Subject: muscle-controlled hand for forearm amputees

Hello,

We are a community fab lab and work with a local prosthetist. People come to us because they can't afford a clinic's powered hand. We'd like a 3D-printed myoelectric right hand for adults, complete with what holds it on the forearm. We would build ten a year, one at a time. It has to be a cheap product: there is no money for moulds, and volunteers with hand tools do the assembly and repairs.

The wearer should pick up an egg or a cup, 0.2 kg, between thumb and index finger, and point with one finger. The hand should close within a second. One charge should last for 200 grasps of five seconds, and new cells must be easy to buy anywhere. She will sometimes lean on the closed hand with about 50 N. Use is indoors and dry.

It should pass for a hand in size: at most 110 mm across the four knuckles, and 210 mm from wrist to longest fingertip. Everything she wears should weigh less than 1.4 kg.

Our first wearer's forearm ends 130 mm from the elbow's axis. It is oval, 62 by 63 mm near its end and 73 by 78 mm at the elbow, with the longer measure along the elbow's axis. Her upper arm is 74 mm thick. The elbow must bend to 115° for drinking. The prosthetist wants to set how the hand is turned on the forearm, in steps of 45° or finer.

Two points of safety. Her other hand must reach a switch that stops every movement. And while she wears it, nobody should be able to plug it into a computer or a charger.

Kind regards

---

## What a cup and a leaning arm ask for

A pinch holds 0.2 kg by friction at two tips. With 0.3 between bare plastic and cup, each tip must press with 0.2 × 9.81 / (2 × 0.3) = 3.3 N.

The lean is the structural case. The middle knuckle stands 121 mm ahead of the joint between palm and wrist collar, so 50 N gives 6.1 N m there. At the joint between forearm chassis and socket the lever is 252 mm and the moment 12.6 N m.

## Where five motors can go

One motor for all fingers would be cheapest, but then no finger points alone. Each digit gets its own.

The middle finger is the longest, at 71 mm from knuckle to tip. Its closing line runs about 5.6 mm under the knuckle pin, so 3.3 N at a straight tip takes 3.3 × 71 / 5.6 = 42 N. I estimate that 70 % of the pull survives the guides, so the pulley must give 60 N. At a working radius of 9.4 mm that is 0.56 N m. A standard high-torque hobby servo is rated at 0.63 N m.

Five such servos, laid flat, cover 5 × 40.5 × 36.5 = 7,400 mm² and are 20 mm thick. That is the whole thickness of the palm and about all of its area, with nothing left for hinges and lines. So they stand behind the wrist on a chassis tube, three in front and two behind. The rear row sits 7 mm lower, so its lines pass under the front pulleys. The price is a long forearm: 284 mm from wrist bolt to elbow axis.

## Fingers that wrap round an egg

Each digit has two 0.8 mm nylon lines on one pulley, one to close and one to open. A return spring would save a line, but only (0.63 − 0.56) / 0.0094 = 7 N of pull is spare to stretch it. The lines fix only the sum of a finger's bends, so its links wrap until they touch the object.

A full fist draws in 11.0 + 6.6 + 6.6 = 24 mm of the middle finger's line, which is 147° on the pulley. The thumb needs the most, 158° on a larger pulley, and the servo has 180°.

Every knuckle, and every joint between links, is a tongue between two cheeks on a pin of 3 mm ABS filament, tight in the cheeks and free in a 3.3 mm hole. The tongue's square back stops the joint when straight, and its underside stops it at 90°. Both ends of the pin are flared hot. To change a link, a volunteer snips one head off.

A link with a joint at both ends has no good face to print on. It is split, each half is printed standing on the seam, and the two are bonded with acetone over a key. That settles ABS: PLA doesn't bond in acetone, and it softens in a hot car.

Thumb and index finger end in a neck with a rubber ring, laser-cut from sheet and held by superglue. It stands slightly proud, so that a cup meets rubber at the tip.

## Ten lines through one wrist

The lines come down from the servos and turn about 90° into the palm. Sliding round a plain bolt with friction of 0.2, they would need e^(0.2 × π/2) = 1.37 times the pull, or 0.77 N m, which the servo can't sustain. So each digit's pair turns on a ball bearing, 8 × 14 × 4 mm. Five of these are pressed on a turned aluminium sleeve, which slides on the M6 wrist bolt.

In the palm the lines run in PTFE tube, with bends of at least 6.5 mm radius. Before the wrist they turn at a 3 mm acetal plate, laser-cut and fitted with polished ceramic eyelets, since taut nylon would cut into the plastic there. A printed guard behind the plate takes the push of the lines to the servos' bosses. It also cups the front pulleys with 0.4 mm of gap, to keep a slack line in its track.

The thumb base swings 90° on an M8 bolt set askew, to bring the thumb in front of the index finger. Ring and little finger stand on blocks that cup by 25° on a second M8 bolt. Both bolts carry loose acetal rollers where lines cross them.

## Holding on to the arm

Four 2.9 × 25 mm screws draw the palm against the collar. Two of them take the lean, 16.4 mm from the edge that bears: 6,100 / (2 × 16.4) = 186 N each. With 7 mm of full thread, that is 3 MPa of shear in the ABS.

Four 3.5 mm screws hold the socket. The worse pair lies 33.5 mm from the bearing edge and takes 12,600 / (2 × 33.5) = 188 N a screw. The socket has twelve holes on that circle, so the prosthetist clocks the hand in steps of 30°. A friction wrist would let the wearer turn it, but would lengthen a forearm that is already long.

The socket's brim is cut back at the elbow's crease and reaches the elbow's axis with an ear on each side. Two leather straps hang it from an upper-arm cuff. They turn on flanged aluminium bushes, which the screws clamp while the leather stays free.

## Cells, signals and leads

Five NiMH AA cells give 6 V and are sold everywhere; a lithium pack would be lighter but isn't sold everywhere in one size. They lie in the chassis tube behind a hatch with two screws. The controller limits all servos together to 2.5 A, which leaves 6 − 2.5 × 0.3 = 5.25 V. A resettable fuse sits on the holder, ahead of every lead.

Two bought muscle sensors, with three electrodes each, lie on flat sides of the socket over the flexor and extensor muscles. The board sits in a closed box on the socket, with the main switch in its lid. The controller is a Pro Mini type, which has no USB socket, and its holes for a programming plug get no pins. To load a program, the lab pulls it off the board and connects it on the bench by the same pins. Servo leads run along the forearm into notches in the box's rim; the middle servo's passes through a clip on the front plate.

## Printing ten a year

Ten hands can't carry tooling, so nearly all the structure is printed ABS. Each part has a flat face for the bed, and many openings end in 45° points and need no support. The ledges behind the two rubber rings do need some. The palm is printed on its back, which lays the layers along its ears and lugs. Pivot bores are drilled or reamed afterwards.

## Order of assembly and repair

1. Line the channels, bond and pin the digits, glue on the two rubber rings, and join the digits to the palm.
2. Screw bed, plates, servos, guards and pulleys to the chassis.
3. Bolt the palm to the collar through the bearing sleeve, then screw both to the tube from inside.
4. Thread the lines, crimp a bead on each at the fingertip, and clamp each line under its own screw on the pulley.
5. Fit covers, cell holder, socket and electronics, harness, cells and hatch.

A line is retensioned from above. Taking the hand off means removing socket and cell holder first.

## Check against the brief

The model that follows still lacks three safety changes named below, the brakes, the drive's cover and the resin in the controller's programming holes, and no hand may be worn before all three are in.

- **Pinch of 0.2 kg:** to be tested; the estimate meets it. Between bare tips there is little to spare when the thumb is straight, and a hot cup wants more margin: the rubber rings on thumb and index finger, with a friction of 0.6, halve the need to 1.6 N. Where the cup touches plastic beside them, it is still 3.3 N. Straight, the index finger gives 3.9 N and the thumb 3.6 N; half closed, 5.2 N or more. The little finger gives only 2.9 N straight.
- **Pointing:** met, one servo a digit.
- **Closing in 1 s:** 158° at 300°/s is 0.53 s; to be tested under load.
- **200 grasps:** 200 × 6 s × 2.5 A = 0.83 Ah of 2 Ah, before standby; to be tested.
- **Cells sold anywhere:** met, five AA.
- **50 N lean:** the screws hold by estimate, with 3 MPa in their threads where printed ABS shears near 15; preload and creep are to be tested. The pins and stops of the closed fingers aren't shown to bear it: their stress has to be worked out. The tube is estimated at 9 MPa under 50 N with its hatch off; to be tested. A 2 mm wall would see 17 MPa, and printed ABS breaks near 30 MPa, too close for someone's weight. So the wall is 4 mm: 17 × 2 / 4 = 8.5 MPa, and about 9 since the ribs inside don't grow with it.
- **Knuckles:** met, 97 mm of 110.
- **Wrist to fingertip:** met, 184 mm of 210, to the crimp beads. Soft ends of line hang beyond them until trimmed.
- **Mass:** 1.13 kg estimated without brakes and cover, which must fit into the 0.27 kg to spare; to be weighed with them in.
- **Forearm:** fits as drawn. The socket is 62.6 × 64 mm inside at the limb's end and 73.6 × 78.6 mm at the elbow, with 4.5 mm spare in length. Shrinkage of the ABS can use up the 0.6 mm across, so the print must be measured and scaled to suit.
- **Elbow to 115°:** the cuff meets the brim at 131°. A 74 mm arm should clear the brim to 120° and is pressed beyond that; to be tried on the wearer.
- **Rotation:** met, 30° against 45°, set before the leads are cut to length.
- **Stop switch:** met. The rocker on the forearm's box cuts the supply of all five servos.
- **No plug while worn:** not yet. Nothing on the hand takes a USB or a charger's plug, but with the box open an adapter's pins fit the controller's empty programming holes, which must be filled with resin. A USB socket behind the lid wouldn't do, since a screwdriver opens that on her arm.
- **No moulds:** met, no made part is moulded.
- **Hand tools:** met, all joints are screwed, glued, pressed, snapped, flared, crimped, soldered or sewn by hand.
- **Cost:** not costed. Five servos and many hours of assembly weigh most, and must be priced before release.

One weak spot I accept: the drive won't stand water, as use is indoors and dry. Two stay open. The filament pins give way first, at an estimated 16 N sideways on a fingertip; if the lean overloads them, they must become steel. The forearm is too long for a small adult: does the lab accept that, for its first wearer too? If not, the drive needs shorter servos of equal torque.

Two more I don't accept. The servos have no brake, so switching off lets go of the cup. A hot drink scalds, so thumb and index finger need brakes that hold without current and open by hand; their torque and mass have to be worked out. The drive is open, and its taut lines can cut or trap a finger: it needs a cover, which must come off for retensioning. Its shape has to be worked out round the servo leads, which hang out on both sides.

design.py (build123d, millimetres) builds the pieces and their assembly, and ends with product, the parts list, where each made piece names the folder of its shop programs. Its other words: bodies: what moves as one, the first standing still; joins: how the copies of a body hold; joints: a tree, each at 0 in the pose drawn; stops: copies that meet at the end of a range; couples: gears, screws, belts and cables; cables: drawn only; order: each copy with the way it comes from, and how far; show: about six seconds of the product at work; stands: false if it is held, hung or bolted down; mounted: what a wall, door or bench holds; yearly: how many are made in a year; spec: the ratings, loads, sizes and flows of such a product; drives: what moves each axis; tools: tool points with their payload. Part 1 of 4:

FILE: design.py
"""Printed myoelectric right hand: five tendon-driven digits, five hobby servos behind the wrist, and a socket with its electronics."""
import functools
import math
from collections import namedtuple

from build123d import *


# ---------------------------------------------------------------- frames
# The hand's origin is the middle of the wrist: fingers toward -y, thumb toward +x, back toward +z.
WRIST_HEIGHT, PITCH = 35.2, 7
ARM_DROP, ARM_ROLL = 4, 11  # the forearm's axis lies under the hand's middle plane, and the drive is clocked toward the thumb
HAND = Pos(0, 0, WRIST_HEIGHT) * Rot(PITCH, 0, 0)
ARM_IN_HAND = Pos(0, 0, -ARM_DROP) * Rot(0, ARM_ROLL, 0)
ARM = HAND * ARM_IN_HAND
# The socket lies level with the palm. The elbow's axis is its z and the elbow's crease is on the thumb side, so a bent arm holds the hand thumb up
LIMB_IN_ARM = Rot(0, -ARM_ROLL, 0)
LIMB = ARM * LIMB_IN_ARM

# ---------------------------------------------------------------- digits
# knuckle: the first pin; fan: turn toward the thumb; rise: tilt toward the back; links: pin to pin, and last pin to tip; seams: pin to each link's bonded seam;
# across: diameter at each pin and at the tip; belly: diameter at the first seam; tongue: its width; over: the opening line from the axis;
# under: the closing line at each pin and at the tip, farthest out at the knuckle, which bears the greatest moment; bend: of each joint as it lies
Digit = namedtuple("Digit", "name knuckle fan rise links seams across belly tongue over under bend")
LITTLE = Digit("Little", (-45, -88, 0), -12, 0, (33, 20.5, 10), (19, 11), (14.8, 15, 13.4, 13.4), 15.8, 6.8, 3.9, (4.5, 2.8, 2.8, 3.2), 5.5)
RING = Digit("Ring", (-22, -108, 0), -5.5, 0, (31, 20, 11), (18, 11), (16, 16, 14.4, 14.2), 17, 7.6, 4.2, (4.5, 2.8, 2.8, 3.2), 2)
MIDDLE = Digit("Middle", (8, -114, 0), 1, 0, (37, 22.5, 11.5), (23, 12), (17, 17.2, 15.6, 15.4), 18.2, 8.4, 4.4, (5, 2.8, 2.8, 3.3), 0)
INDEX = Digit("Index", (33.5, -110.5, 0), 7.5, 0, (31, 22.5, 10.5), (19, 12), (16, 16.6, 14.8, 14.6), 17.4, 7.6, 4.2, (4.7, 2.8, 2.8, 3.2), 0)
THUMB = Digit("Thumb", (58, -54, -6), 52, 8, (37, 15), (14,), (22, 19.8, 20), 23.4, 10, 5.2, (5.7, 3, 5.2), 0)
FINGERS = (LITTLE, RING, MIDDLE, INDEX)
DIGITS = (*FINGERS, THUMB)
FLEX = 90  # range of every pinned joint
PLAY, STOP_GAP, NOSE_GAP = 0.3, 0.1, 0.5  # beside a tongue; from the end of the fork to its square back, and to its round nose
REACH, CHEEK_IN, SHOULDER_IN = 0.7, 0.8, 0.4  # depth of a fork past its pin, in radii; cheek and shoulder inside the radius
PIN_D, PIN_FREE = 3, 3.3  # filament pin and its hole in the cheeks; its hole in the tongue
PIN_LONG, PIN_SHORT, PIN_THUMB = 15.2, 13, 19.4  # between the heads
PIN_HEAD, PIN_SEAT = (3.6, 1.8, 1.2), 4  # both ends are flared with a hot iron: diameter, height, dome; their seats
LINE_D, CHANNEL_D = 0.8, 2  # fishing line, and its holes in the links
LINER, PALM_CHANNEL_D, LINER_BEND = (1, 2), 2.4, 6.5  # PTFE tube lines every channel in palm and blocks: bore and outside
LINER_FLARE, LINER_SEAT = 0.55, 3.3  # both ends are flared by this much a side, into seats; the seat at the finger end takes the line's drag
LINE_SLOT, SLOT_BACK, DRUM_GAP = 2.6, 0.4, (0.6, 0.2)  # slot in each tongue, round a drum that keeps the levers of the opening and the closing line
KEY, KEY_PLAY, KEY_UP = (4, 8, 2.4), 0.4, 0.5  # key that lines up two bonded halves or a cover
EDGE, LEAD_IN, LUG_BEVEL, BEAD_D = 0.3, 0.5, 3, 3.6
TIP_EDGE, LITTLE_TIP_R = 0.5, 2.2  # the tips are bevelled, the little finger's is rounded
GRIPS = {INDEX: (11, 15, 2), THUMB: (16, 20.6, 4)}  # the two that pinch end in a neck with a rubber ring: bore, diameter, length
TIP_OVER, TIP_DIMPLE = 1, (2, 1.2)  # a finger's opening line comes out near the middle of its tip; ring and middle finger have a blind hole above it: diameter, depth

# ---------------------------------------------------------------- palm
HALF = 10  # half its thickness
HINGE_AT, HINGE_TURN, CUP = (-41.5, -25), -56, 25  # oblique bolt of the ring and little blocks: head, direction, range
BOLT_D, BORE_D, EAR_R, EYE_EDGE, HINGE_WALL, HINGE_GAP = 8, 8.4, 7, 0.6, 8, 0.4
HEEL, HEEL_TOP, THUMB_HEEL = 5.5, 2, 4.5  # the eyes of blocks and thumb base butt against the palm this far above their bolt when open; flat on top
OUTER_EAR, MIDDLE_EAR, NUT_BOSS = (0, 6), (35.4, 40), (64.4, 81)  # along the bolt
HINGE_NUT, HINGE_BOLT, BOSS_R = 67, 80, 9.5
WINDOWS, WINDOW, WINDOW_DEPTH = {LITTLE: 23, RING: 52, THUMB: 21.5}, 14, 6  # where the lines cross the hinge bolts: middle along the bolt, width, depth
ROLLER_D, ROLLER_BORE, ROLLER_L = 10, 8.2, 13.2  # a loose roller in each window keeps the lines off the bolt's thread
PART_AT, PART_ANGLE, PART_GAP = 30.5, 38, 0.4  # the blocks and their covers part on a cone about the bolt, so each turns alone
THUMB_AT, THUMB_TURN, OPPOSE = (37.5, -72), 117, 90  # the thumb's bolt lies askew, so that the thumb swings forward to meet index and middle finger: head, direction, range
THUMB_EAR, THUMB_SPAN, THUMB_NUT, THUMB_BOLT, THUMB_R = (0, 8), (8.4, 33), 36.5, 50, 8.5  # along that bolt; radius of the base's eyes
THUMB_WALL, THUMB_TOP, THUMB_LEAD = THUMB_R + HINGE_GAP, 7.7, 1.5  # the base is flat on top, to lie on the printer's bed; width of its bevels
# Sections of the thumb base: out from its bolt, from and to along it, bottom, top and corner
THUMB_BALL = [(0, 7.5, 34, -8.3, 8.3, 2), (10, 7.5, 34, -15, 7.5, 5), (19, 8, 33, -20, 6, 8), (28, 11, 29.5, -18.5, 3.5, 7.5), (33.5, 16, 24, -13, -3, 3.5)]
WRIST_Y, WRIST_EAR, WRIST_CHEEK, CHEEK_R, SHOULDER_Y = -4, 17.5, 23.5, 9.5, -14
WRIST_D, WRIST_BOLT, WRIST_BORE, WRIST_NUT = 6, 60, 6.4, (10, 5.2, 7)  # ISO 10511 lock nut M6: across flats, hexagon, overall
IDLER_BORE, IDLER_D, IDLER_W, IDLER_RACE, SPACER = 8, 14, 4, 10.2, (10, 0.2)  # each digit's lines turn into the palm on a ball bearing MR148; shims part the inner rings
LANE, WRAP_R, BOLT_PASS = IDLER_W + SPACER[1], (IDLER_D + LINE_D) / 2, (ROLLER_D + LINE_D) / 2
IDLER_STACK, SLEEVE_BORE, SLEEVE_END, SLEEVE_GRIP = len(DIGITS) * LANE - SPACER[1], 6.2, 0.6, 0.005  # bearings and shims are pressed on a flanged sleeve, k5, which goes on the wrist bolt
BEARING_SLEEVE = (SLEEVE_BORE, IDLER_BORE + SLEEVE_GRIP, IDLER_STACK + SLEEVE_END, SPACER[0], SLEEVE_END)
BUSH_ROOT = 0.2  # radius under a turned flange, and the chamfer of the bearing that lies on it
WRIST_WINDOW = (IDLER_STACK / 2 + SLEEVE_END + PLAY, -15)  # half width and front
WRIST_SCREWS = [(x * 14.4, z * 6.4) for x in (-1, 1) for z in (-1, 1)]  # through tube and collar into the palm's ears: they draw the ears against the collar and carry the wrist's moment
SHIM_D, SHIM_T = 12, 0.3  # DIN 988, picked from 0.1 to 0.5 to fill the fork
NUT_AF, NUT_T, LOCK_NUT, NUT_PLAY, WASHER_T = 13, 6.8, 9.2, 0.5, 1.6  # ISO 10511 lock nut and ISO 7089 washer, M8
THUMB_SHOULDER, THUMB_SIDE = -17, [(49.5, 8.5), (THUMB_SPAN[1] + HINGE_GAP, 9.5)]  # the palm round the thumb's nut: y; along and out from its bolt
WEB, ULNAR_HEEL = [(23, -96), (17, -97)], (-28, SHOULDER_Y)
LITTLE_SIDE, RING_SIDE, PALM_EDGE = [(-45.5, -58)], [(-28.5, -72)], 1.2
# The lines reach their height in the palm at RAMP_Y. Each pair leaves its lane at a y, and heads for a corner behind and beside its knuckle
RAMP_Y, THUMB_DIVE = -24, 11
ROUTES = {LITTLE: (RAMP_Y, 28, 0), RING: (-52, 29.5, -2), MIDDLE: (-47, 31, 2.8), INDEX: (-50, 20, 0), THUMB: (-57.5, 17, 0)}

# ---------------------------------------------------------------- back covers
# Sections along y: x and z of the little edge, then a hollow and a ridge over each finger, and the thumb edge.
BACK = [
    (3, [(-30, 11.5), (-23, 13.5), (-17, 15), (-12, 16), (-7, 16.7), (-2, 17.2), (3, 17.5), (8, 17), (13, 16), (19, 14), (24, 11.5)]),
    (-24, [(-41, 11.5), (-32, 14), (-24, 15.8), (-16, 17.3), (-9, 18.6), (-2, 19.7), (5, 20.3), (12, 19.6), (19, 18.2), (27, 15.3), (33, 11.5)]),
    (-52, [(-48, 11.5), (-41, 14.7), (-33, 16.7), (-22, 16.8), (-12, 18.2), (-3, 19.2), (6, 20.5), (16, 19.2), (26, 18.5), (34, 15.5), (40, 11.5)]),
    (-80, [(-50, 11.5), (-44, 13.7), (-38, 15.7), (-27, 14.2), (-16, 16.2), (-4, 16), (8, 19.2), (20, 16.8), (31, 17.7), (39, 15), (44.5, 11.5)]),
    (-108, [(-52, 11.5), (-46, 12.5), (-41, 14), (-30, 12.5), (-19, 15.3), (-6, 12.5), (9, 17), (22, 13.7), (34, 15.7), (41, 13.7), (46, 11.5)]),
]
COVER_WALL, COVER_POST, COVER_CORNER, SEAM, RING_SEAM = 2.5, 9, 0.8, 0.3, 1.2
BACK_THUMB_EDGE = [(19, 0), (27, -13), (35, -38), (41, -68), (44, -100.5)]
BACK_FRONT_EDGE = [(34, -102), (22, -103.5), (9, -103.5), (-2, -102), (-5.5, -97.5), (-5, -88.5)]
BACK_LITTLE_EDGE = [(-32, -16), (-27.5, -6), (-26, 0)]
SEAM_SPAN = (4.5, 71.5)  # along the oblique bolt
RING_COVER_EDGE = [(-7.5, -90), (-8.5, -103.5), (-18.5, -101), (-27, -97), (-32.5, -92), (-30.5, -78)]
LITTLE_COVER_EDGE = [(-35, -86), (-38.5, -84), (-45, -77), (-46, -58)]
BACK_SCREWS = [(20, -91, 15.6), (17, -23.5, 17.5), (-24, -24, 14.9)]  # tops of the heads
RING_SCREW, LITTLE_SCREW = (-17.5, -81, 15), (-36, -64, 15.3)
RING_KEY, LITTLE_KEY = (-21, -91), (-40.5, -72)
CSK_HEAD, CSK_D, COVER_SCREW, SHORT_CSK = 6, 3, 16, 12
CLEAR_D, PILOT_D, FINE_PILOT = 3.2, 2.3, 1.7  # for 2.9, 3 and 2.2 mm thread-forming screws

# ---------------------------------------------------------------- collar and chassis, about the forearm's axis
COLLAR_R, COLLAR_Y, COLLAR_BEVEL = 30, (7, 18), 2.5
COLLAR_HOLLOW, COLLAR_POCKETS = (20.5, 27.5, 4.5), (4, 85)  # pockets with pointed roofs in its rear face: radii, depth to the roof; their number and arc
COLLAR_CORE = (18, 9, 12)  # two more, above and below its key: length, width, and distance from the axis
COMB, COMB_Y, COMB_HOLE, COMB_LINER = (28, 11, 15.5), 0.4, 3.1, (2, 3)  # line guide on the collar: width, bottom, top; its front; its holes, lined with PTFE tube that is flared at both ends
TUBE = [(COLLAR_Y[1], COLLAR_R), (48, 37), (95, 37.5), (138, 35)]  # y and radius
TUBE_WALL, TUBE_FLOOR, FLAT, SPINE = 4, 4, 21, (3, 8.5, 8)  # the bed stands on a flat, over a rib with a boss for each of its screws: width, depth, boss
# Four screws hold the socket, in webs on the tube's side walls, which the hatch leaves whole. The socket has a full circle of holes: its fitter can clock the hand by their step before the leads are cut
CLOCK_R, CLOCK_STEP, CLOCK_TURNS = 25, 30, (30, 150, 210, 330)
SOCKET_SCREW, SOCKET_CLEAR, SOCKET_PILOT, SOCKET_HEAD = (3.5, 16), 3.8, 2.8, (9, 0.8, 2.6)  # DIN 968 pan head with collar: diameter, its thickness, height
WEB_T, WEB_L, BULKHEAD, SPIGOT = 8, 16, 2.4, (6.6, 1.2)  # a bulkhead ties the lower webs together; a cone on each web centres the socket
HATCH_Y, HATCH_Z, HATCH_CORNER, HATCH_SCREWS = (28, 126), -17, 6, (32.5, 121.5)  # the cells lie in the tube, behind a hatch in its underside
HATCH_BOSS, HATCH_SEAT, HATCH_WALL = (9, -28, -21.5), 2.4, 1.6  # width, bottom and top of the bosses that hold its inserts; thickness under its screws, and elsewhere
STRINGER, STRINGER_H = [(TUBE[0][0], 19), (41, 26.5), (TUBE[-1][0], 26.5)], 2.4  # a rib along each edge of the hatch leads the lower screws' pull to the wrist: y and x of its inner face
HOLDER, HOLDER_AT, HOLDER_POST, CELLS, CELL_PITCH, CELL_Z = (79.6, 57, 12), (0, 78, 4), (16, 7), 5, 15.6, 8.8
CELL_D, CELL_L, CELL_BAY = 14.3, 50.3, 14.6  # IEC HR6
HOLDER_SCREWS, HOLDER_LEAD, HOLDER_TAG = 1.5 * CELL_PITCH, 26.8, (3.4, 5, 0.3)  # the plus contact ends in a solder tag on the holder's end
PACK_FUSE, FUSE_TAB = (22, 7.5, 1.4), (5, 4, 0.3)  # a sleeved PTC strap is soldered to that tag, ahead of every lead
SLEEVING_D, LEAD_BUSH, LEAD_BUSH_Y = 4.2, (6, 8.4, 1.2), 133.4  # the cells' leads leave the tube in a sleeve, through a grommet: its hole, flange and flange's thickness
INSERT_D, INSERT_L, M3_SHORT = 4, 4, 6  # heat-set insert M3, where a screw is undone often, and its screw

# ---------------------------------------------------------------- drive
SERVO, SERVO_BELOW, SERVO_SHAFT = (20, 40.5, 36.5), 27, 10  # standard-size hobby servo: case; below its lugs; shaft from the end
SERVO_LUGS, SERVO_HOLES, SERVO_BOSS, GROMMET = (18, 54, 2.5), (10, 48, 4.2), (13, 12), (4.6, 3, 3, -21.5)
SPLINE_D, SPLINE_TEETH, SPLINE_TOP = 5.8, 25, 16  # 25-tooth servo spline
HORN_D, HORN_HUB, HORN_Z, HORN_HOLE_R = 20, 8, (12.5, 14.5, 17), 5.2
Pulley = namedtuple("Pulley", "rim closing opening")  # radii; the tracks are in the ratio of the line that the joints take up and give back
FINGER_PULLEY, THUMB_PULLEY = Pulley(10.2, 9, 7.3), Pulley(11.8, 10.6, 8.5)
PULLEY_H, TRACK, TRACK_Z, NOTCH = 7.2, 1, {-1: 0.6, 1: 3.2}, (2, 5.3, 10)  # the lower track closes, level with the eyes; notch: width, root, angle
DISH_Z, DISH_D, HORN_SCREW = 5.4, (6, 4.6), 12  # seats of the horn's screw and of the two that carry the torque
CLAMP_AT, CLAMP_GROOVE, CLAMP_WASHER = (4.2, 3.5), (0.9, 0.5), (2.2, 5, 0.3)  # each line's end lies in a groove under a washer and screw of its own; ISO 7089 M2
GUARD_GAP, GUARD_WALL = 0.4, 1.6  # less than a line passes between a guard's cup and its pulley
GUARD_Z = (10.7, 14.1, HORN_Z[2] + PULLEY_H + GUARD_GAP)  # above the servos' seat: underside, floor, and top, which stands past the pulley's upper rim
GUARD_SLOT, GUARD_GROOVE, GUARD_POST = (8, 4.5), (3, 2), (7, 114)  # ways for the front and the rear lines; the rear guard's post
GUARD_SCREW, GUARD_SCREW_L = (0, 70.5), 8  # through the plate; its point ends inside the cup's wall, 2 mm short of the horn
SERVO_PITCH, FRONT_SEAT, REAR_SEAT = 21, 55.5, 48.5  # the second row stands lower, so that its lines pass under the first pulleys
BED_Y, BED_WALL, BED_FLOOR, BED_HALF, BED_FOOT, SERVO_PLAY = 22, 6.7, 2.5, 31, 23, 0.3
LEAD_SLOT, PLUG_WAY, LEDGE = 5, 8.2, 17  # a servo's plug passes upright through its slot, under the plate, which stands on a ledge
BAY = SERVO[1] + 2 * SERVO_PLAY
PLATE_T, PLATE_TOP, PLATE_HALF, PLATE_R, PLATE_FOOT = 3, 79, 38, 12, (28, 36.5)
MID_PLATE_Y = BED_Y + 2 * BED_WALL + BAY
REAR_BED_Y = MID_PLATE_Y + PLATE_T + PLAY
BED_END = REAR_BED_Y + 2 * BED_WALL + BAY
BED_SCREWS = (33, 65.5, 91, 123)  # close to the walls that lift
FLOOR_WINDOW = (13, 26, 13)  # two in the bed's floor, between its front screws: width, length, and distance from the middle
BED_WINDOWS, BED_SILL = [(-20, 10, 37), (0, 14, 31), (20, 10, 37)], 26  # pointed windows through the middle walls: x, width, height of the eaves; their sill
AISLE_WALL, AISLE_TOP, NICHE = 2.4, 40, (12, 128.8)  # a box between the rear servos ties their posts together, below the plate's screws; the niche for the grommet: width and front
EYES, EYE_D = {"front outer": (25, 74.5), "front inner": (10.5, 74.5), "rear outer": (30, 67), "rear inner": (10.5, 67)}, 4.4  # guide holes, on both sides
EYELET_D, EYELET_BORE, EYELET_FLANGE, EYELET_R = 4.5, 2.4, (7, 1.5), 2  # a polished ceramic eyelet is pressed into each hole of the front plate
PLATE_SCREW = (7, 44)
CLIP, CLIP_ROOT, CLIP_AT, CLIP_TILT = (27, 12.5, 4, 4.6), 6, (28, 51.5), 36  # blue fork that the middle servo's lead passes through: length, width, thickness, gap
CLIP_SCREW, CLIP_PEG, CLIP_EAR = (26, 43), (26, 50), 3.5
# Each digit's servo: across, row (1 front, -1 rear), and the way in which it turns to close
STATION = {LITTLE: (-SERVO_PITCH, -1, 1), RING: (-SERVO_PITCH, 1, 1), MIDDLE: (0, 1, 1), INDEX: (SERVO_PITCH, 1, -1), THUMB: (SERVO_PITCH, -1, -1)}

# ---------------------------------------------------------------- socket and electronics
ELBOW_Y, ELBOW_SWING = 280, [-130, 131]  # the wearer's elbow: its axis, and where the cuff meets the brim. An arm uses 0 to 130 of that, enough for drinking
SOCKET = [(TUBE[-1][0], 33, 33.5), (ELBOW_Y, 39, 41.5)]  # y, half width, half height
SOCKET_WALL, SOCKET_FLOOR, SOCKET_SEAT, SOCKET_DISH = 2.2, 7.5, 4.8, (19, 12, 5.1)  # the floor is this thick under the screws' heads, and dished inside their circle: radii and depth
# The brim, by its angle from the elbow's crease and its y: cut deep at the crease, an ear on each end of the elbow's axis, and short of the elbow's point
BRIM = [(0, 185), (22, 189), (42, 203), (55, 226), (64, 252), (73, 277), (80, 287), (90, 291), (100, 287), (108, 277), (120, 262), (145, 250), (180, 247)]
BRIM_FLARE = (8, 40)  # from there the wall curls away from the skin, all round, and ends fully rounded: radius and angle
SIDE_PAD, PAD, RAIL = 2.4, (31, 186), 20  # flat sides over the extensor and flexor muscles: their height, width and end at the sensor, width behind it
PAD_POCKET, SENSOR_POST = (24, 148, 191), 7.5  # each is hollow round the posts of its sensor: width, start and point
TRAY_SEAT, TRAY_RIB, TRAY_POST = 49.5, 2, (7.5, 8.5)  # the tray stands astride the upper side cover, on two ribs with a post under each corner of the board
RIB_WINDOW, RIB_OPENING = (9, 31), (17, 159, 184, 36)  # each rib has a window for leads (size, height) and a pointed one between its posts (width, start, point, height)
LEAD_EYE = (4.6, 7, 2.6, 5)  # holds the lower sensor's leads to the wall: height, length and height of its opening, width
SENSOR, SENSOR_Y, SENSOR_HOLES, TERMINAL = (25, 25, 1.6), 168, 19, (10, 3, 4, 10.5)
SENSOR_FOOT, SENSOR_LIFT = 6, 1.2  # a sensor stands on four feet, so that its screws end 2 mm from the skin
ELECTRODES, ELECTRODE_D, STUD, ELECTRODE_SEAT, NECK = (200, 221, 242), 12, 10, 4.3, (5, 2.5)  # two over the muscle and a reference; a hexagon neck keeps each from turning with its nut
TAG_D, TAG_T, TAG_BARREL, TAG_LIFT = 6, 0.5, (2.2, 4, 8.5), 20  # ring tag; its barrel's diameter, start and end; bent up off the wall
SIDE_COVER_Y, SIDE_COVER_H, SIDE_COVER_WALL, SIDE_SCREWS, SIDE_POST = (139.5, 254), 8.4, 1.2, (143.5, 250), (7, 4.6, 4)  # over sensor, studs and leads; its screw wells: outside, inside, floor
SIDE_SPIGOT = (4.6, 1.6)  # locates a cover and lengthens its screw's thread
STRAP, STRAP_END, STRAP_CORNER = (22, 126, 2), 13, 10  # the socket hangs on two straps that swing about the elbow's axis
PIVOT_BOSS, PIVOT_WALL = (18, 48.5), 3.3  # boss on each ear: diameter and face; the wall over its sunk lock nut
PIVOT_BUSH, PIVOT_FLANGE = (4.2, 8, 2.4), (16, 1)  # a strap turns freely on a flanged bush, which its screw clamps hard to the boss: bore, outside, length
PIVOT_SCREW, PIVOT_NUT = (4, 12), (7, 3.2, 5)  # ISO 10511 lock nut M4: across flats, hexagon, overall
CUFF_Y, CUFF, CUFF_FLAP = (ELBOW_Y + 78, ELBOW_Y + 116), (80, 3, 32), (30, 1.5)  # the cuff is drawn tight round the upper arm, clear of the brim at full bend: width, thickness, corner
TRAY, TRAY_Y, TRAY_WALL, TRAY_FLOOR, STANDOFF = (70, 72, 32), 181, 1.4, 1.4, (7, 4.2)  # a closed box
LID_T, LID_POST, LID_SCREWS, LID_LIP = 1.6, 5.4, (31.5, 37.6), (1.2, 2, 14)  # the lid is as thin as the switch's catches want; its lip: width, depth, length
LEAD_NOTCH, SENSOR_NOTCH, POWER_ENTRY = (5.2, 4.2), (150, 6, 6), 15  # the lid closes notches in the box's rim over the leads, and grips the cells' sleeve
LEAD_ENTRIES = {RING: -20, LITTLE: -10, THUMB: 0, INDEX: 8, MIDDLE: 22}
BOARD, BOARD_Y, BOARD_HOLES, BOARD_TAIL = (66, 50, 1.6), 172, (58, 42), 10  # its tail, behind the rear screws, carries the cells' monitor and the buzzer
BUZZER_AT, SOUND_HOLES = (18.5, 29), (2, 3, 5)  # on the board; a ring of holes in the lid above it: diameter, radius, number
SWITCH_Y, ROCKER, SWITCH_TAG = 206, (19, 12.7), 3.5
TRAY_FRONT, TRAY_Z, LID_Z = TRAY_Y - TRAY[1] / 2, TRAY_SEAT + TRAY_FLOOR, TRAY_SEAT + TRAY[2]
BOARD_Z = TRAY_Z + STANDOFF[1]
# Keyed plugs: poles, pitch, and places on the board (x, y, turn)
SERVO_PLUG, SENSOR_PLUG, POWER_PLUG, POWER_HOLE = (3, 2.54), (4, 2.54), (2, 3.96), 1.7
SERVO_PORTS = {digit: (10 * (k - 2), -18, 0) for k, digit in enumerate((RING, LITTLE, THUMB, INDEX, MIDDLE))}
SENSOR_PORTS, POWER_PORT = [(-29, 6, 90), (17, 20, 0)], (5.5, 19.5, 0)
SHROUD, PLUG_H, PLUG_T, PLUG_GRIP = (0.8, 1, 7), 14, 2.8, 0.02  # wall, floor, height
WIRE_D, POWER_D = 1.2, 1.8  # over the insulation

TAP_WRIST, TAP_LONG, TAP_MID, TAP_SHORT, TAP_D, FINE_D = 25, 13, 9.5, 6.5, 2.9, 2.2
LOW, HIGH = (Align.CENTER, Align.CENTER, Align.MIN), (Align.CENTER, Align.CENTER, Align.MAX)


# ================================================================ places
HINGE = Pos(*HINGE_AT) * Rot(0, 0, HINGE_TURN)  # x along the oblique bolt, -y toward the blocks
THUMB_HINGE = Pos(*THUMB_AT) * Rot(0, 0, THUMB_TURN)  # likewise for the thumb
HINGES = {LITTLE: (HINGE, HINGE_WALL, CUP), RING: (HINGE, HINGE_WALL, CUP), THUMB: (THUMB_HINGE, THUMB_WALL, OPPOSE)}  # with the palm's wall behind it, and its range
HOLDER_PLACE = Pos(HOLDER_AT) * Rot(180, 0, 90)


def spot(place, *point):
    return (place * Pos(*point)).position


def way(place, *direction):
    return spot(place, *direction) - place.position


def by_hinge(along, out, z=0, hinge=HINGE):
    """A point given along a hinge bolt and out from it toward the blocks."""
    return spot(hinge, along, -out, z)


def by_thumb(along, out, z=0):
    return by_hinge(along, out, z, THUMB_HINGE)


def plan(*points):
    return [(p.X, p.Y) if isinstance(p, Vector) else p[:2] for p in points]


def lug_place(digit):
    """At the knuckle pin: x along the digit, y along the pin, z out of its back."""
    return Pos(*digit.knuckle) * Rot(0, 0, digit.fan - 90) * Rot(0, -digit.rise, 0)


def link_place(digit, k):
    before = lug_place(digit) if k == 0 else link_place(digit, k - 1) * Pos(digit.links[k - 1], 0, 0)
    return before * Rot(0, digit.bend, 0)


def face_back(digit):
    return digit.belly / 2 + STOP_GAP


def face_corners(digit):
    """Thumb-side and little-side corner of the face that carries a finger's lug."""
    return [spot(lug_place(digit), -face_back(digit), side * face_back(digit), 0) for side in (1, -1)]


def level(digit, side, k):
    """Height of the opening (1) or closing (-1) line at pin k of a digit, or at its tip."""
    if side < 0:
        return -digit.under[k]
    return TIP_OVER if digit in FINGERS and k == len(digit.links) else digit.over


def grip_of(across):
    """The longest pin whose heads both find a seat in a fork of this width."""
    return max(grip for grip in (PIN_SHORT, PIN_LONG, PIN_THUMB) if grip < across)


def span_of(digit, full):
    """A range, counted from where the digit lies."""
    lying = full * digit.bend / FLEX
    return [-lying, full - lying]


def slot_back(digit, k):
    return digit.under[k] + SLOT_BACK


def fork_back(digit, k, height):
    """From pin k to the end of its fork, which is square above the pin and sloped below it."""
    return REACH * digit.across[k] / 2 + (1 - REACH) * max(-height, 0)


def window_of(digit):
    return WINDOWS[digit] - WINDOW / 2, WINDOWS[digit] + WINDOW / 2


def row_of(row):
    return [digit for digit in DIGITS if STATION[digit][1] == row]


def pulley_size(digit):
    return THUMB_PULLEY if digit == THUMB else FINGER_PULLEY


def servo_place(digit):
    across, row, _ = STATION[digit]
    inset = BED_WALL + SERVO_PLAY + SERVO_SHAFT
    return Pos(across, BED_Y + inset, FRONT_SEAT) if row > 0 else Pos(across, BED_END - inset, REAR_SEAT) * Rot(0, 0, 180)


def pulley_place(digit):
    """x points to the notch, which faces away from the fingers at half travel."""
    return Pos(servo_place(digit).position) * Rot(0, 0, 90 - STATION[digit][2] * (90 - NOTCH[2]))


def lug_holes():
    return [(x * SERVO_HOLES[0] / 2, SERVO[1] / 2 - SERVO_SHAFT + y * SERVO_HOLES[1] / 2) for y in (-1, 1) for x in (-1, 1)]


def eyes():
    return [(side * x, z) for side in (-1, 1) for x, z in EYES.values()]


def lid_screws():
    return [(x * LID_SCREWS[0], TRAY_Y + y * LID_SCREWS[1]) for x in (-1, 1) for y in (-1, 1)]


def board_holes():
    return [(x * BOARD_HOLES[0] / 2, y * BOARD_HOLES[1] / 2) for x in (-1, 1) for y in (-1, 1)]


def section_at(y):
    """Square to the forearm: x across, y up, z toward the fingers."""
    return Plane.XZ.offset(-y)


def side_place(side, out, y):
    """On the thumb (1) or little (-1) side, z outward."""
    return Pos(side * out, y, 0) * Rot(0, side * 90, 0)


def socket_size(y):
    """Half the socket's width and height."""
    near, far = SOCKET
    return [a + (b - a) * (y - near[0]) / (far[0] - near[0]) for a, b in zip(near[1:], far[1:])]


def side_out(y):
    """Half the height across the socket's flat sides."""
    return socket_size(y)[1] + SIDE_PAD


def limb_side(side):
    """z out of the socket's upper (1) or lower (-1) side."""
    return Rot(0, 90 - 90 * side, 0)


def wall_place(side, y, out=0):
    """On a flat side of the socket, z outward; out counts from its face."""
    start, flare = SOCKET[0][0], math.degrees(math.atan(side_out(1) - side_out(0)))
    return limb_side(side) * Pos(0, start, side_out(start)) * Rot(flare, 0, 0) * Pos(0, y - start, out)


def pivot_place(side, out=0):
    """On the elbow's axis, z outward; out counts from the face of the ear's boss."""
    return limb_side(side) * Pos(0, ELBOW_Y, PIVOT_BOSS[1] + out)


def clock_place(turn, depth=0):
    """On the circle of the socket's screws, in the forearm's frame; z and depth run into the socket."""
    return Rot(0, -turn, 0) * Pos(CLOCK_R, TUBE[-1][0] + depth, 0) * Rot(-90, 0, 0)


def sensor_place(side):
    return wall_place(side, SENSOR_Y, SENSOR_LIFT)


def sensor_screws(side):
    return [sensor_place(side) * Pos(k * SENSOR_HOLES / 2, k * SENSOR_HOLES / 2) for k in (-1, 1)]


def under_hatch(y, z):
    """On the tube's centre line, z downward."""
    return Pos(0, y, z) * Rot(180, 0, 0)


COLLAR_KEY = Location(section_at(COLLAR_Y[1])) * Rot(0, 90, 0)
LEAD_BUSH_PLACE = Pos(0, LEAD_BUSH_Y, FLAT - TUBE_WALL / 2)
PLUS_TAG = Plane((-HOLDER[0] / 2, -HOLDER_LEAD, CELL_Z), (0, 1, 0), (-1, 0, 0)).location  # on the holder's end: x toward its middle, z outward
CLIP_PLACE = Location(section_at(BED_Y - PLATE_T)) * Pos(*CLIP_AT) * Rot(0, 0, CLIP_TILT)


def cover_key(at):
    return Pos(*at, HALF) * Rot(0, 90, 0)


def link_key(digit, k):
    return Pos(digit.seams[k], 0, KEY_UP)


# ================================================================ ways of the lines
def lane(digit):
    return (DIGITS.index(digit) - 2) * LANE


def ramp(side):
    """Slope, in radians, at which a line leaves the underside of its wrist bearing for its height in the palm."""
    run, height = WRIST_Y - RAMP_Y, side * BOLT_PASS
    return math.atan2(height, run) + math.asin(WRAP_R / math.hypot(run, height))


def route_ends(digit, side):
    """Where a line leaves its lane, and its corner behind the knuckle. The opening line passes over a hinge's roller, the closing line under it."""
    leave, back, aside = ROUTES[digit]
    corner = spot(lug_place(digit), -back, aside, level(digit, side, 0))
    return Vector(lane(digit), leave, side * BOLT_PASS), corner if digit == THUMB else Vector(corner.X, corner.Y, side * BOLT_PASS)


def crossing(digit, side, out):
    """The point of a line that lies so far out from the digit's hinge bolt."""
    start, end = route_ends(digit, side)
    near, far = (-spot(HINGES[digit][0].inverse(), *p).Y for p in (start, end))
    return start + Vector(end.X - start.X, end.Y - start.Y) * (out - near) / (far - near)


def channels(digit, side):
    """Corners of a line's channel through the palm and, if the digit has one, through its block."""
    leave, corner = route_ends(digit, side)
    mouth = Vector(lane(digit), WRIST_WINDOW[1], leave.Z - (WRIST_WINDOW[1] - RAMP_Y) * math.tan(ramp(side)))
    rear = [mouth, Vector(lane(digit), RAMP_Y, leave.Z), *[leave] * (ROUTES[digit][0] < RAMP_Y)]
    front = [corner, spot(lug_place(digit), -slot_back(digit, 0), 0, level(digit, side, 0))]
    if digit not in HINGES:
        return [rear + front]
    dive = [crossing(digit, side, THUMB_DIVE)] * (digit == THUMB)
    return [[*rear, crossing(digit, side, -HINGES[digit][1])], [crossing(digit, side, WINDOW_DEPTH), *dive, *front]]


def link_channel(digit, k, side):
    """Both mouths of a line's hole in link k."""
    near, far = level(digit, side, k), level(digit, side, k + 1)
    start = slot_back(digit, k) if k else fork_back(digit, k, near)
    return Vector(start, 0, near), Vector(digit.links[k] - (fork_back(digit, k + 1, far) if k + 1 < len(digit.links) else 0), 0, far)


def mouths_of(corners):
    """At both ends of a channel, z outward."""
    return [Plane(a, z_dir=a - b) for a, b in (corners[:2], corners[:-3:-1])]


def channel_path(corners, past):
    """Its middle line, which runs on so far past each mouth."""
    start, end = (mouth.offset(past).origin for mouth in mouths_of(corners))
    with BuildLine() as line:
        if len(corners) > 2:
            FilletPolyline(start, *corners[1:-1], end, radius=LINER_BEND)
        else:
            Line(start, end)
    return Wire(line.edges())


def cut_channel(corners):
    """With a seat for its liner's flare in each mouth."""
    path, sink = channel_path(corners, 0.8), (LINER_SEAT - PALM_CHANNEL_D) / 2 + 0.1
    with BuildSketch(Plane(path @ 0, z_dir=path % 0)) as bore:
        Circle(PALM_CHANNEL_D / 2)
    sweep(bore.sketch, path, mode=Mode.SUBTRACT)
    seat = [(0, -sink), (LINER_SEAT / 2 - sink, -sink), (LINER_SEAT / 2, 0), (LINER_SEAT / 2, 1.5), (0, 1.5)]
    for mouth in mouths_of(corners):
        revolve(mouth.location * outline(Plane.XZ, seat), Axis(mouth.origin, mouth.z_dir), mode=Mode.SUBTRACT)


def comb_channel(x=0):
    """Both mouths of a hole in the comb."""
    return [Vector(x, WRIST_Y + WRAP_R, z) for z in COMB[1:]]


# ================================================================ shared features
def outline(plane, points):
    with BuildSketch(plane) as shape:
        Polygon(*points, align=None)
    return shape.sketch


def cut_key_pocket(place):
    with Locations(place):
        Box(*(size + KEY_PLAY for size in KEY), mode=Mode.SUBTRACT)


def cut_bore(place, d, depth):
    """A hole that runs from the place along its -z."""
    with Locations(place):
        Cylinder(d / 2, depth, align=HIGH, mode=Mode.SUBTRACT)


def cut_led_bore(place, d, depth, lead=LEAD_IN):
    """The same with a lead-in at its mouth."""
    cut_bore(place, d, depth)
    with Locations(place):
        Cone(d / 2, d / 2 + lead, lead, align=HIGH, mode=Mode.SUBTRACT)


def cut_countersink(place, depth):
    """Seat of a countersunk 3 mm screw whose head's top is at the place."""
    cut_bore(place, CLEAR_D, depth)
    sink = (CSK_HEAD - CSK_D) / 2
    with Locations(place):
        Cone(CSK_D / 2, CSK_HEAD / 2, sink, align=HIGH, mode=Mode.SUBTRACT)
        Cylinder(CSK_HEAD / 2, 4, align=LOW, mode=Mode.SUBTRACT)


def cut_nut_pocket(plane):
    """An M8 lock nut drops in from the back and can't turn; the plane is its bearing face."""
    with BuildSketch(plane) as pocket:
        RegularPolygon((NUT_AF + NUT_PLAY) / 2, 6, major_radius=False, rotation=30)
        Rectangle(NUT_AF + NUT_PLAY, 2 * HALF, align=(Align.CENTER, Align.MIN))
    extrude(pocket.sketch, LOCK_NUT + NUT_PLAY, dir=plane.z_dir, mode=Mode.SUBTRACT)


def side_view(place, toward):
    """Through a pin's middle and square to it: x points toward the free end, y out of the back."""
    return Plane(place.position, way(place, toward, 0, 0), way(place, 0, -toward, 0))


def tongue_profile(plane, r, root, top, bevel=0):
    """Square at the back, where it stops the joint when straight, and round underneath."""
    stop, nose = REACH * r - STOP_GAP, REACH * r - NOSE_GAP
    corner = [(stop - bevel, top), (stop, top - bevel)] if bevel else [(stop, top)]
    with BuildSketch(plane) as profile:
        with BuildLine():
            Polyline((0, -nose), (SHOULDER_IN - r, -r), (-root, -r), (-root, top), *corner, (stop, r / 2), (nose, 0))
            RadiusArc((nose, 0), (0, -nose), nose)
        make_face()
    return profile.sketch


def cut_line_slot(plane, digit, k):
    r, back, top, bottom = digit.across[k] / 2, slot_back(digit, k), digit.over - DRUM_GAP[0], DRUM_GAP[1] - digit.under[k]
    with BuildSketch(plane) as slot:
        with Locations((-back, digit.over + PALM_CHANNEL_D / 2 + 0.1)):
            Rectangle(3 * r, 3 * r, align=(Align.MIN, Align.MAX))
        with Locations((0, (top + bottom) / 2)):  # the drum, and its root
            Circle((top - bottom) / 2, mode=Mode.SUBTRACT)
            Rectangle(r, top - bottom - PALM_CHANNEL_D, align=(Align.MAX, Align.CENTER), mode=Mode.SUBTRACT)
    extrude(slot.sketch, LINE_SLOT / 2, both=True, mode=Mode.SUBTRACT)
    with Locations(plane):
        Cylinder(PIN_FREE / 2, digit.tongue + 2, mode=Mode.SUBTRACT)


def add_lug(digit, top=HALF, bevel=LUG_BEVEL):
    plane, r = side_view(lug_place(digit), 1), digit.across[0] / 2
    extrude(tongue_profile(plane, r, face_back(digit) + 2, top, bevel), digit.tongue / 2, both=True)
    cut_line_slot(plane, digit, 0)
    for side, gap in zip((1, -1), DRUM_GAP):  # a liner goes in from the front with its flare made, over or under the drum
        with Locations(lug_place(digit) * Pos(0.2 - slot_back(digit, 0), 0, level(digit, side, 0) + side * (LINER_SEAT / 2 - gap + 0.1)) * Rot(0, 90, 0)):
            Cylinder(LINER_SEAT / 2, 2 * r, align=LOW, mode=Mode.SUBTRACT)


def cut_fork(plane, digit, k):
    r = digit.across[k] / 2
    with BuildSketch(plane) as ends:
        Rectangle(2 * r, 4 * r, align=(Align.MIN, Align.CENTER))
        Circle(r - CHEEK_IN, mode=Mode.SUBTRACT)
    extrude(ends.sketch, 2 * r, both=True, mode=Mode.SUBTRACT)
    relief = -r - STOP_GAP  # meets the tongue's underside at full bend
    slot = [(2 * r, 2 * r), (-REACH * r, 2 * r), (-REACH * r, 0), (relief, SHOULDER_IN - r), (relief, -2 * r), (2 * r, -2 * r)]
    extrude(outline(plane, slot), digit.tongue / 2 + PLAY, both=True, mode=Mode.SUBTRACT)
    with Locations(plane):
        Cylinder(PIN_D / 2, 4 * r, mode=Mode.SUBTRACT)
    for side in (1, -1):
        with Locations(Location(plane) * Pos(0, 0, side * (grip_of(2 * r) + r) / 2)):
            Cylinder(PIN_SEAT / 2, r, mode=Mode.SUBTRACT)


def cut_tongue(plane, digit, k):
    r = digit.across[k] / 2
    profile = tongue_profile(Plane.XY, r, 2 * r, 2 * r)
    with BuildSketch(plane) as flank:
        with Locations((SHOULDER_IN - r, 0)):
            Rectangle(3 * r, 3 * r, align=(Align.MIN, Align.CENTER))
    with BuildSketch(plane) as waste:
        add(flank.sketch_local)
        add(profile, mode=Mode.SUBTRACT)
    extrude(waste.sketch, 2 * r, both=True, mode=Mode.SUBTRACT)
    for side in (1, -1):
        extrude(Pos(plane.z_dir * side * digit.tongue / 2) * flank.sketch, 2 * r, dir=plane.z_dir * side, mode=Mode.SUBTRACT)
    cut_line_slot(plane, digit, k)


# ================================================================ digits
@functools.cache
def whole_link(digit, k):
    """Link k along +x from its first pin: the first has two forks, the second a tongue and a fork, the last a tongue and a blunt end."""
    length, near, far, last = digit.links[k], digit.across[k] / 2, digit.across[k + 1] / 2, k == len(digit.links) - 1
    if last:
        skin = [(-near, near), (0, near), (length, far)]
    elif k == 0:
        skin = [(-near, near - 0.6), (0, near), (digit.seams[0], digit.belly / 2), (length, far), (length + far, far - 0.4)]
    else:
        skin = [(-near, near), (0, near), (digit.seams[k], near - 0.2), (length, far), (length + far, far - 0.5)]
    with BuildPart() as link:
        with BuildSketch():
            with BuildLine():
                Spline(*skin)
                Polyline(skin[-1], (skin[-1][0], 0), (skin[0][0], 0), skin[0])
            make_face()
        revolve(axis=Axis.X, revolution_arc=360)
        if last and digit == LITTLE:
            fillet(link.faces().sort_by(Axis.X)[-1].edges(), LITTLE_TIP_R)
        elif last:
            chamfer(link.faces().sort_by(Axis.X)[-1].edges(), TIP_EDGE)
        add(link.part.rotate(Axis.X, -90), mode=Mode.REPLACE)
        if not last:
            cut_fork(side_view(Pos(length, 0, 0), 1), digit, k + 1)
        elif digit in GRIPS:
            bore, _, wide = GRIPS[digit]
            with BuildSketch(Plane.YZ.offset(length - wide)):
                Circle(4 * near)
                Circle(bore / 2, mode=Mode.SUBTRACT)
            extrude(amount=2 * wide, mode=Mode.SUBTRACT)
        elif digit in (RING, MIDDLE):
            cut_bore(Pos(length, 0, digit.over + EDGE) * Rot(0, 90, 0), *TIP_DIMPLE)
        (cut_tongue if k else cut_fork)(side_view(Location(), -1), digit, k)
        for side in (1, -1):
            start, end = link_channel(digit, k, side)
            cut_bore(Plane(start, z_dir=start - end).offset(0.6 if k else 1), CHANNEL_D, (end - start).length + 2)
    return link.part


def half_link(digit, k, keep):
    """The rear (BOTTOM) or front (TOP) half: each is printed standing on the seam, and the two are bonded with acetone."""
    whole, seam = whole_link(digit, k), Plane.YZ.offset(digit.seams[k])
    with BuildPart() as half:
        add(whole)
        split(bisect_by=seam, keep=keep)
        chamfer(half.faces().filter_by(seam).sort_by_distance(seam.origin)[0].outer_wire().edges(), EDGE)
        cut_key_pocket(link_key(digit, k))
    return half.part


def make_little_first_rear(): return half_link(LITTLE, 0, Keep.BOTTOM)
def make_little_first_front(): return half_link(LITTLE, 0, Keep.TOP)
def make_little_second_rear(): return half_link(LITTLE, 1, Keep.BOTTOM)
def make_little_second_front(): return half_link(LITTLE, 1, Keep.TOP)
def make_little_end_link(): return whole_link(LITTLE, 2)
def make_ring_first_rear(): return half_link(RING, 0, Keep.BOTTOM)
def make_ring_first_front(): return half_link(RING, 0, Keep.TOP)
def make_ring_second_rear(): return half_link(RING, 1, Keep.BOTTOM)
def make_ring_second_front(): return half_link(RING, 1, Keep.TOP)
def make_ring_end_link(): return whole_link(RING, 2)
def make_middle_first_rear(): return half_link(MIDDLE, 0, Keep.BOTTOM)
def make_middle_first_front(): return half_link(MIDDLE, 0, Keep.TOP)
def make_middle_second_rear(): return half_link(MIDDLE, 1, Keep.BOTTOM)
def make_middle_second_front(): return half_link(MIDDLE, 1, Keep.TOP)
def make_middle_end_link(): return whole_link(MIDDLE, 2)
def make_index_first_rear(): return half_link(INDEX, 0, Keep.BOTTOM)
def make_index_first_front(): return half_link(INDEX, 0, Keep.TOP)
def make_index_second_rear(): return half_link(INDEX, 1, Keep.BOTTOM)
def make_index_second_front(): return half_link(INDEX, 1, Keep.TOP)
def make_index_end_link(): return whole_link(INDEX, 2)
def make_thumb_first_rear(): return half_link(THUMB, 0, Keep.BOTTOM)
def make_thumb_first_front(): return half_link(THUMB, 0, Keep.TOP)
def make_thumb_end_link(): return whole_link(THUMB, 1)


def grip_ring(digit):
    """Cut from rubber sheet, with its front edge ground to a bevel. It lies in the end link's frame."""
    (bore, d, wide), end = GRIPS[digit], digit.links[-1]
    profile = [(end - wide, bore / 2), (end - wide, d / 2), (end - TIP_EDGE, d / 2), (end, d / 2 - TIP_EDGE), (end, bore / 2)]
    with BuildPart() as piece:
        revolve(outline(Plane.XZ, profile), Axis.X)
    return piece.part


def make_index_grip(): return grip_ring(INDEX)
def make_thumb_grip(): return grip_ring(THUMB)


def make_key():
    with BuildPart() as key:
        Box(*KEY)
        chamfer(key.edges().filter_by(Axis.Z), EDGE)
    return key.part


def pin(grip):
    """As it is after both ends are flared. To change a link, one head is snipped off."""
    with BuildPart() as rod:
        Cylinder(PIN_HEAD[0] / 2, grip + 2 * PIN_HEAD[1])
        fillet(rod.edges().filter_by(GeomType.CIRCLE), PIN_HEAD[2])
        Cylinder(PIN_D, grip, mode=Mode.SUBTRACT)
        Cylinder(PIN_D / 2, grip)
    return rod.part


def make_long_pin(): return pin(PIN_LONG)
def make_short_pin(): return pin(PIN_SHORT)
def make_thumb_pin(): return pin(PIN_THUMB)


def make_bead():
    with BuildPart() as bead:
        Sphere(BEAD_D / 2)
        Cylinder(LINE_D / 2, BEAD_D, mode=Mode.SUBTRACT)
    return bead.part


# ================================================================ palm, blocks and covers
def hinge_section(along, hinge=HINGE):
    """Square to a hinge bolt: x toward the palm, y up, z along the bolt."""
    return Plane(spot(hinge, along, 0, 0), way(hinge, 0, 1, 0), way(hinge, 1, 0, 0))


def facing_head(along, hinge=HINGE):
    """On a hinge bolt, z toward its head."""
    return Location(hinge_section(along, hinge)) * Rot(180, 0, 0)

def add_knuckle(span, root, hinge=HINGE):
    """The palm's eye round a hinge bolt, with flanks that run out to the full thickness at root; they print without support."""
    touch = math.atan2(HALF, root) + math.acos(EAR_R / math.hypot(root, HALF))
    x, y = EAR_R * math.cos(touch), EAR_R * math.sin(touch)
    with BuildPart() as eye:
        with BuildSketch():
            with BuildLine():
                Polyline((x, y), (root, HALF), (root + 1, HALF), (root + 1, -HALF), (root, -HALF), (x, -y))
                ThreePointArc((x, -y), (-EAR_R, 0), (x, y))
            make_face()
        extrude(amount=span[1] - span[0], dir=(0, 0, 1))
        fillet(eye.edges().filter_by(GeomType.CIRCLE), EYE_EDGE)
    add(Location(hinge_section(span[0], hinge)) * eye.part)


def add_block_eye(digit, span):
    """A block's eye: its heel meets the palm's wall when the hand is flat, its sloped underside when it is cupped."""
    (flat, cupped), wall = span_of(digit, CUP), HINGE_WALL - STOP_GAP
    heel, toe = Vector(wall, HEEL).rotate(Axis.Z, -flat), Vector(wall, 0).rotate(Axis.Z, -cupped)
    foot = toe.X - (HALF + toe.Y) * math.tan(math.radians(cupped))
    with BuildPart() as eye:
        with BuildSketch():
            Polygon((-1.5, HALF), (-1.5, -HALF), (foot, -HALF), *plan(toe, heel), (HEEL_TOP, HALF), align=None)
        extrude(amount=span[1] - span[0], dir=(0, 0, 1))
        chamfer(eye.edges().filter_by(Axis.Z, reverse=True).filter_by_position(Axis.X, HEEL_TOP, HINGE_WALL), EYE_EDGE)
    add(Location(hinge_section(span[0])) * eye.part)


def cut_parting(side):
    """Takes away what lies on the ring finger's (1) or the little finger's (-1) side of the cone."""
    start, r = PART_AT - side * PART_GAP, 60
    far = start + r * math.tan(math.radians(PART_ANGLE))
    end = far + 40 if side > 0 else start - 40
    revolve(outline(Plane(HINGE), [(start, 0), (far, r), (end, r), (end, 0)]), Axis(by_hinge(0, 0), way(HINGE, 1, 0, 0)), mode=Mode.SUBTRACT)


def cut_window(digit):
    hinge, wall, _ = HINGES[digit]
    with Locations(hinge * Pos(WINDOWS[digit], -WINDOW_DEPTH, 0)):
        Box(WINDOW, WINDOW_DEPTH + wall, 3 * HALF, align=(Align.CENTER, Align.MIN, Align.CENTER), mode=Mode.SUBTRACT)


def cut_cover_pilot(screw, length):
    cut_led_bore(Pos(*screw[:2], HALF), PILOT_D, HALF - screw[2] + length + 1)


def palm_side_edges(part, corners):
    """The edges of the palm's face that run between these corners."""
    among = lambda vertex: any(math.dist((vertex.X, vertex.Y), corner) < 0.01 for corner in corners)
    return [edge for edge in part.faces().sort_by(Axis.Z)[0].edges() if all(among(vertex) for vertex in edge.vertices())]


def make_palm():
    (window, front), end, inset = WRIST_WINDOW, COLLAR_Y[0], -1
    wrist = [(-WRIST_EAR, SHOULDER_Y), (-WRIST_EAR, end), (-window, end), (-window, front), (window, front), (window, end), (WRIST_EAR, end), (WRIST_EAR, THUMB_SHOULDER)]
    notch = [(THUMB_SIDE[-1][0], -THUMB_WALL), (THUMB_EAR[1], -THUMB_WALL), (THUMB_EAR[1], inset), (THUMB_EAR[0], inset), (THUMB_EAR[0], -THUMB_R)]
    thumb_side = [by_thumb(*corner) for corner in (*THUMB_SIDE, *notch)]
    fingers = [*face_corners(INDEX), *WEB, *face_corners(MIDDLE), by_hinge(NUT_BOSS[1] - 1, HALF), by_hinge(NUT_BOSS[0] + 7, inset)]
    ears = [by_hinge(along, out) for a, b in ((NUT_BOSS[0], MIDDLE_EAR[1]), (MIDDLE_EAR[0], OUTER_EAR[1])) for along, out in ((a, inset), (a, -HINGE_WALL), (b, -HINGE_WALL), (b, inset))]
    with BuildPart() as palm:
        extrude(outline(Plane.XY, plan(*wrist, *thumb_side, *fingers, *ears, by_hinge(0, inset), by_hinge(0, -HALF), ULNAR_HEEL)), HALF, both=True)
        chamfer(palm_side_edges(palm.part, plan(thumb_side[-1], *fingers[:-2])), PALM_EDGE)
        for x in (-window, window):  # lead-ins for the bearings' sleeve
            chamfer(palm_side_edges(palm.part, [(x, end), (x, front)]), LEAD_IN)
        for span, hinge in ((OUTER_EAR, HINGE), (MIDDLE_EAR, HINGE), (THUMB_EAR, THUMB_HINGE)):
            add_knuckle(span, -inset, hinge)
        with Locations(hinge_section(NUT_BOSS[0])):
            Cylinder(BOSS_R, NUT_BOSS[1] - NUT_BOSS[0], align=LOW)
        for digit in (MIDDLE, INDEX):
            add_lug(digit)
        for start in (OUTER_EAR[0], MIDDLE_EAR[0], NUT_BOSS[0]):
            cut_led_bore(facing_head(start), BORE_D, HINGE_BOLT - start - 0.5)
        cut_nut_pocket(hinge_section(HINGE_NUT))
        for start in (THUMB_EAR[0], THUMB_SIDE[-1][0]):
            cut_led_bore(facing_head(start, THUMB_HINGE), BORE_D, THUMB_BOLT - start - 0.5)
        cut_nut_pocket(hinge_section(THUMB_NUT, THUMB_HINGE))
        cut_led_bore(side_place(-1, WRIST_EAR, WRIST_Y), WRIST_BORE, 2 * WRIST_EAR)
        cut_led_bore(side_place(-1, -window, WRIST_Y), WRIST_BORE, LEAD_IN)
        for x, z in WRIST_SCREWS:
            cut_led_bore(Pos(x, end, z) * Rot(-90, 0, 0), PILOT_D, TAP_WRIST - TUBE_FLOOR - COLLAR_Y[1] + end + 1)
        for screw in BACK_SCREWS:
            cut_cover_pilot(screw, COVER_SCREW)
        for digit in DIGITS:
            for side in (1, -1):
                cut_channel(channels(digit, side)[0])
    return palm.part


def block(digit, span, edge, other, screw, key):
    """A finger's share of the palm, on two eyes round the oblique bolt."""
    with BuildPart() as piece:
        extrude(outline(Plane.XY, plan(by_hinge(span[0], 0.5), by_hinge(span[1], 0.5), *edge)), HALF, both=True)
        chamfer(palm_side_edges(piece.part, plan(*edge)), PALM_EDGE)
        add_block_eye(digit, span)
        cut_parting(other)
        cut_window(digit)
        add_lug(digit)
        for start in (span[0], window_of(digit)[1]):
            cut_led_bore(facing_head(start), BORE_D, span[1] - start)
        cut_cover_pilot(screw, SHORT_CSK)
        cut_key_pocket(cover_key(key))
        for side in (1, -1):
            cut_channel(channels(digit, side)[1])
    return piece.part


def make_little_block():
    span = (OUTER_EAR[1] + HINGE_GAP, MIDDLE_EAR[0] - HINGE_GAP)
    edge = [by_hinge(span[1], HALF), by_hinge(span[1] + 12, HALF), *face_corners(LITTLE), *LITTLE_SIDE, by_hinge(span[0], EAR_R)]
    return block(LITTLE, span, edge, 1, LITTLE_SCREW, LITTLE_KEY)


def make_ring_block():
    span = (MIDDLE_EAR[1] + HINGE_GAP, NUT_BOSS[0] - HINGE_GAP)
    edge = [by_hinge(span[1], HALF + 1), *face_corners(RING), *RING_SIDE, by_hinge(span[0], HALF)]
    return block(RING, span, edge, -1, RING_SCREW, RING_KEY)


def make_thumb_base():
    width, face, stop, room = THUMB_SPAN[1] - THUMB_SPAN[0], face_back(THUMB), THUMB_WALL - STOP_GAP, 8 * THUMB_R
    eyes_start = hinge_section(THUMB_SPAN[0], THUMB_HINGE)
    with BuildPart() as lug:
        add_lug(THUMB, THUMB.belly / 2, 0)
        with Locations(lug_place(THUMB)):
            Cylinder(THUMB.across[0] / 2, room, rotation=(0, 90, 0), mode=Mode.INTERSECT)
    with BuildPart() as base:
        for out, start, end, bottom, top, corner in THUMB_BALL:
            with BuildSketch(Plane(by_thumb((start + end) / 2, out, (bottom + top) / 2), way(THUMB_HINGE, 1, 0, 0), way(THUMB_HINGE, 0, -1, 0))):
                RectangleRounded(end - start, top - bottom, corner)
        loft()
        with Locations(eyes_start):
            Box(room, room, width, align=LOW, mode=Mode.INTERSECT)
        with Locations(lug_place(THUMB) * Pos(-face, 0, 0)):  # the face that carries the lug
            Box(room, room, room, align=(Align.MIN, Align.CENTER, Align.CENTER), mode=Mode.SUBTRACT)
        with Locations(eyes_start):
            Cylinder(THUMB_R, width, align=LOW)
            Box(THUMB_R + HINGE_GAP, 2 * stop, window_of(THUMB)[0] - THUMB_SPAN[0], align=(Align.MAX, Align.CENTER, Align.MIN))  # root of the front eye
        split(bisect_by=Plane.XY.offset(THUMB_TOP), keep=Keep.BOTTOM)
        # A heel meets the palm's wall when the thumb is open, and a flat underneath when it opposes
        extrude(outline(eyes_start, [(0, 0), (THUMB_R - 0.1, 0), (stop, THUMB_HEEL / 2), (stop, THUMB_HEEL), (0, THUMB_HEEL)]), width, dir=eyes_start.z_dir)
        with Locations(Location(eyes_start) * Pos(-HALF - PLAY, -stop, 0)):
            Box(room, room, room, align=(Align.MIN, Align.MAX, Align.CENTER), mode=Mode.SUBTRACT)
        add(lug.part)
        corners = [THUMB_HINGE * Pos(end, stop) for end in THUMB_SPAN] + [lug_place(THUMB) * Pos(REACH * THUMB.across[0] / 2, side * THUMB.tongue / 2) for side in (-1, 1)]
        with Locations(*corners):  # lead-ins to the palm's notch and to the link's fork
            Box(THUMB_LEAD, THUMB_LEAD, room, rotation=(0, 0, 45), mode=Mode.SUBTRACT)
        cut_window(THUMB)
        for start in (THUMB_SPAN[0], window_of(THUMB)[1]):
            cut_led_bore(facing_head(start, THUMB_HINGE), BORE_D, THUMB_SPAN[1] - start)
        for side in (1, -1):
            cut_channel(channels(THUMB, side)[1])
    return base.part


def make_line_roller():
    with BuildPart() as roller:
        Cylinder(ROLLER_D / 2, ROLLER_L)
        Hole(ROLLER_BORE / 2)
    return roller.part


def flanged_bush(bore, d, length, flange, thick):
    """Turned in one chucking. The origin is under its flange."""
    with BuildPart() as bush:
        Cylinder(flange / 2, thick, align=LOW)
        Cylinder(d / 2, length, align=HIGH)
        chamfer(bush.faces().sort_by(Axis.Z)[0].edges(), EDGE)
        fillet(bush.faces().filter_by(Plane.XY).sort_by(Axis.Z)[1].inner_wires()[0].edges(), BUSH_ROOT)
        Hole(bore / 2)
    return bush.part


def make_bearing_sleeve(): return flanged_bush(*BEARING_SLEEVE)
def make_strap_bush(): return flanged_bush(*PIVOT_BUSH, *PIVOT_FLANGE)


@functools.cache
def back_of_hand():
    """One sculpted body for all three covers: creased ridges over the knuckles that fade toward the wrist."""
    with BuildPart() as back:
        for y, points in BACK:
            with BuildSketch(section_at(y)):
                with BuildLine():
                    for k in range(0, len(points) - 1, 2):
                        Spline(*points[k:k + 3])
                    Polyline(points[-1], (points[-1][0], 0), (points[0][0], 0), points[0])
                make_face()
        loft()
    return back.part
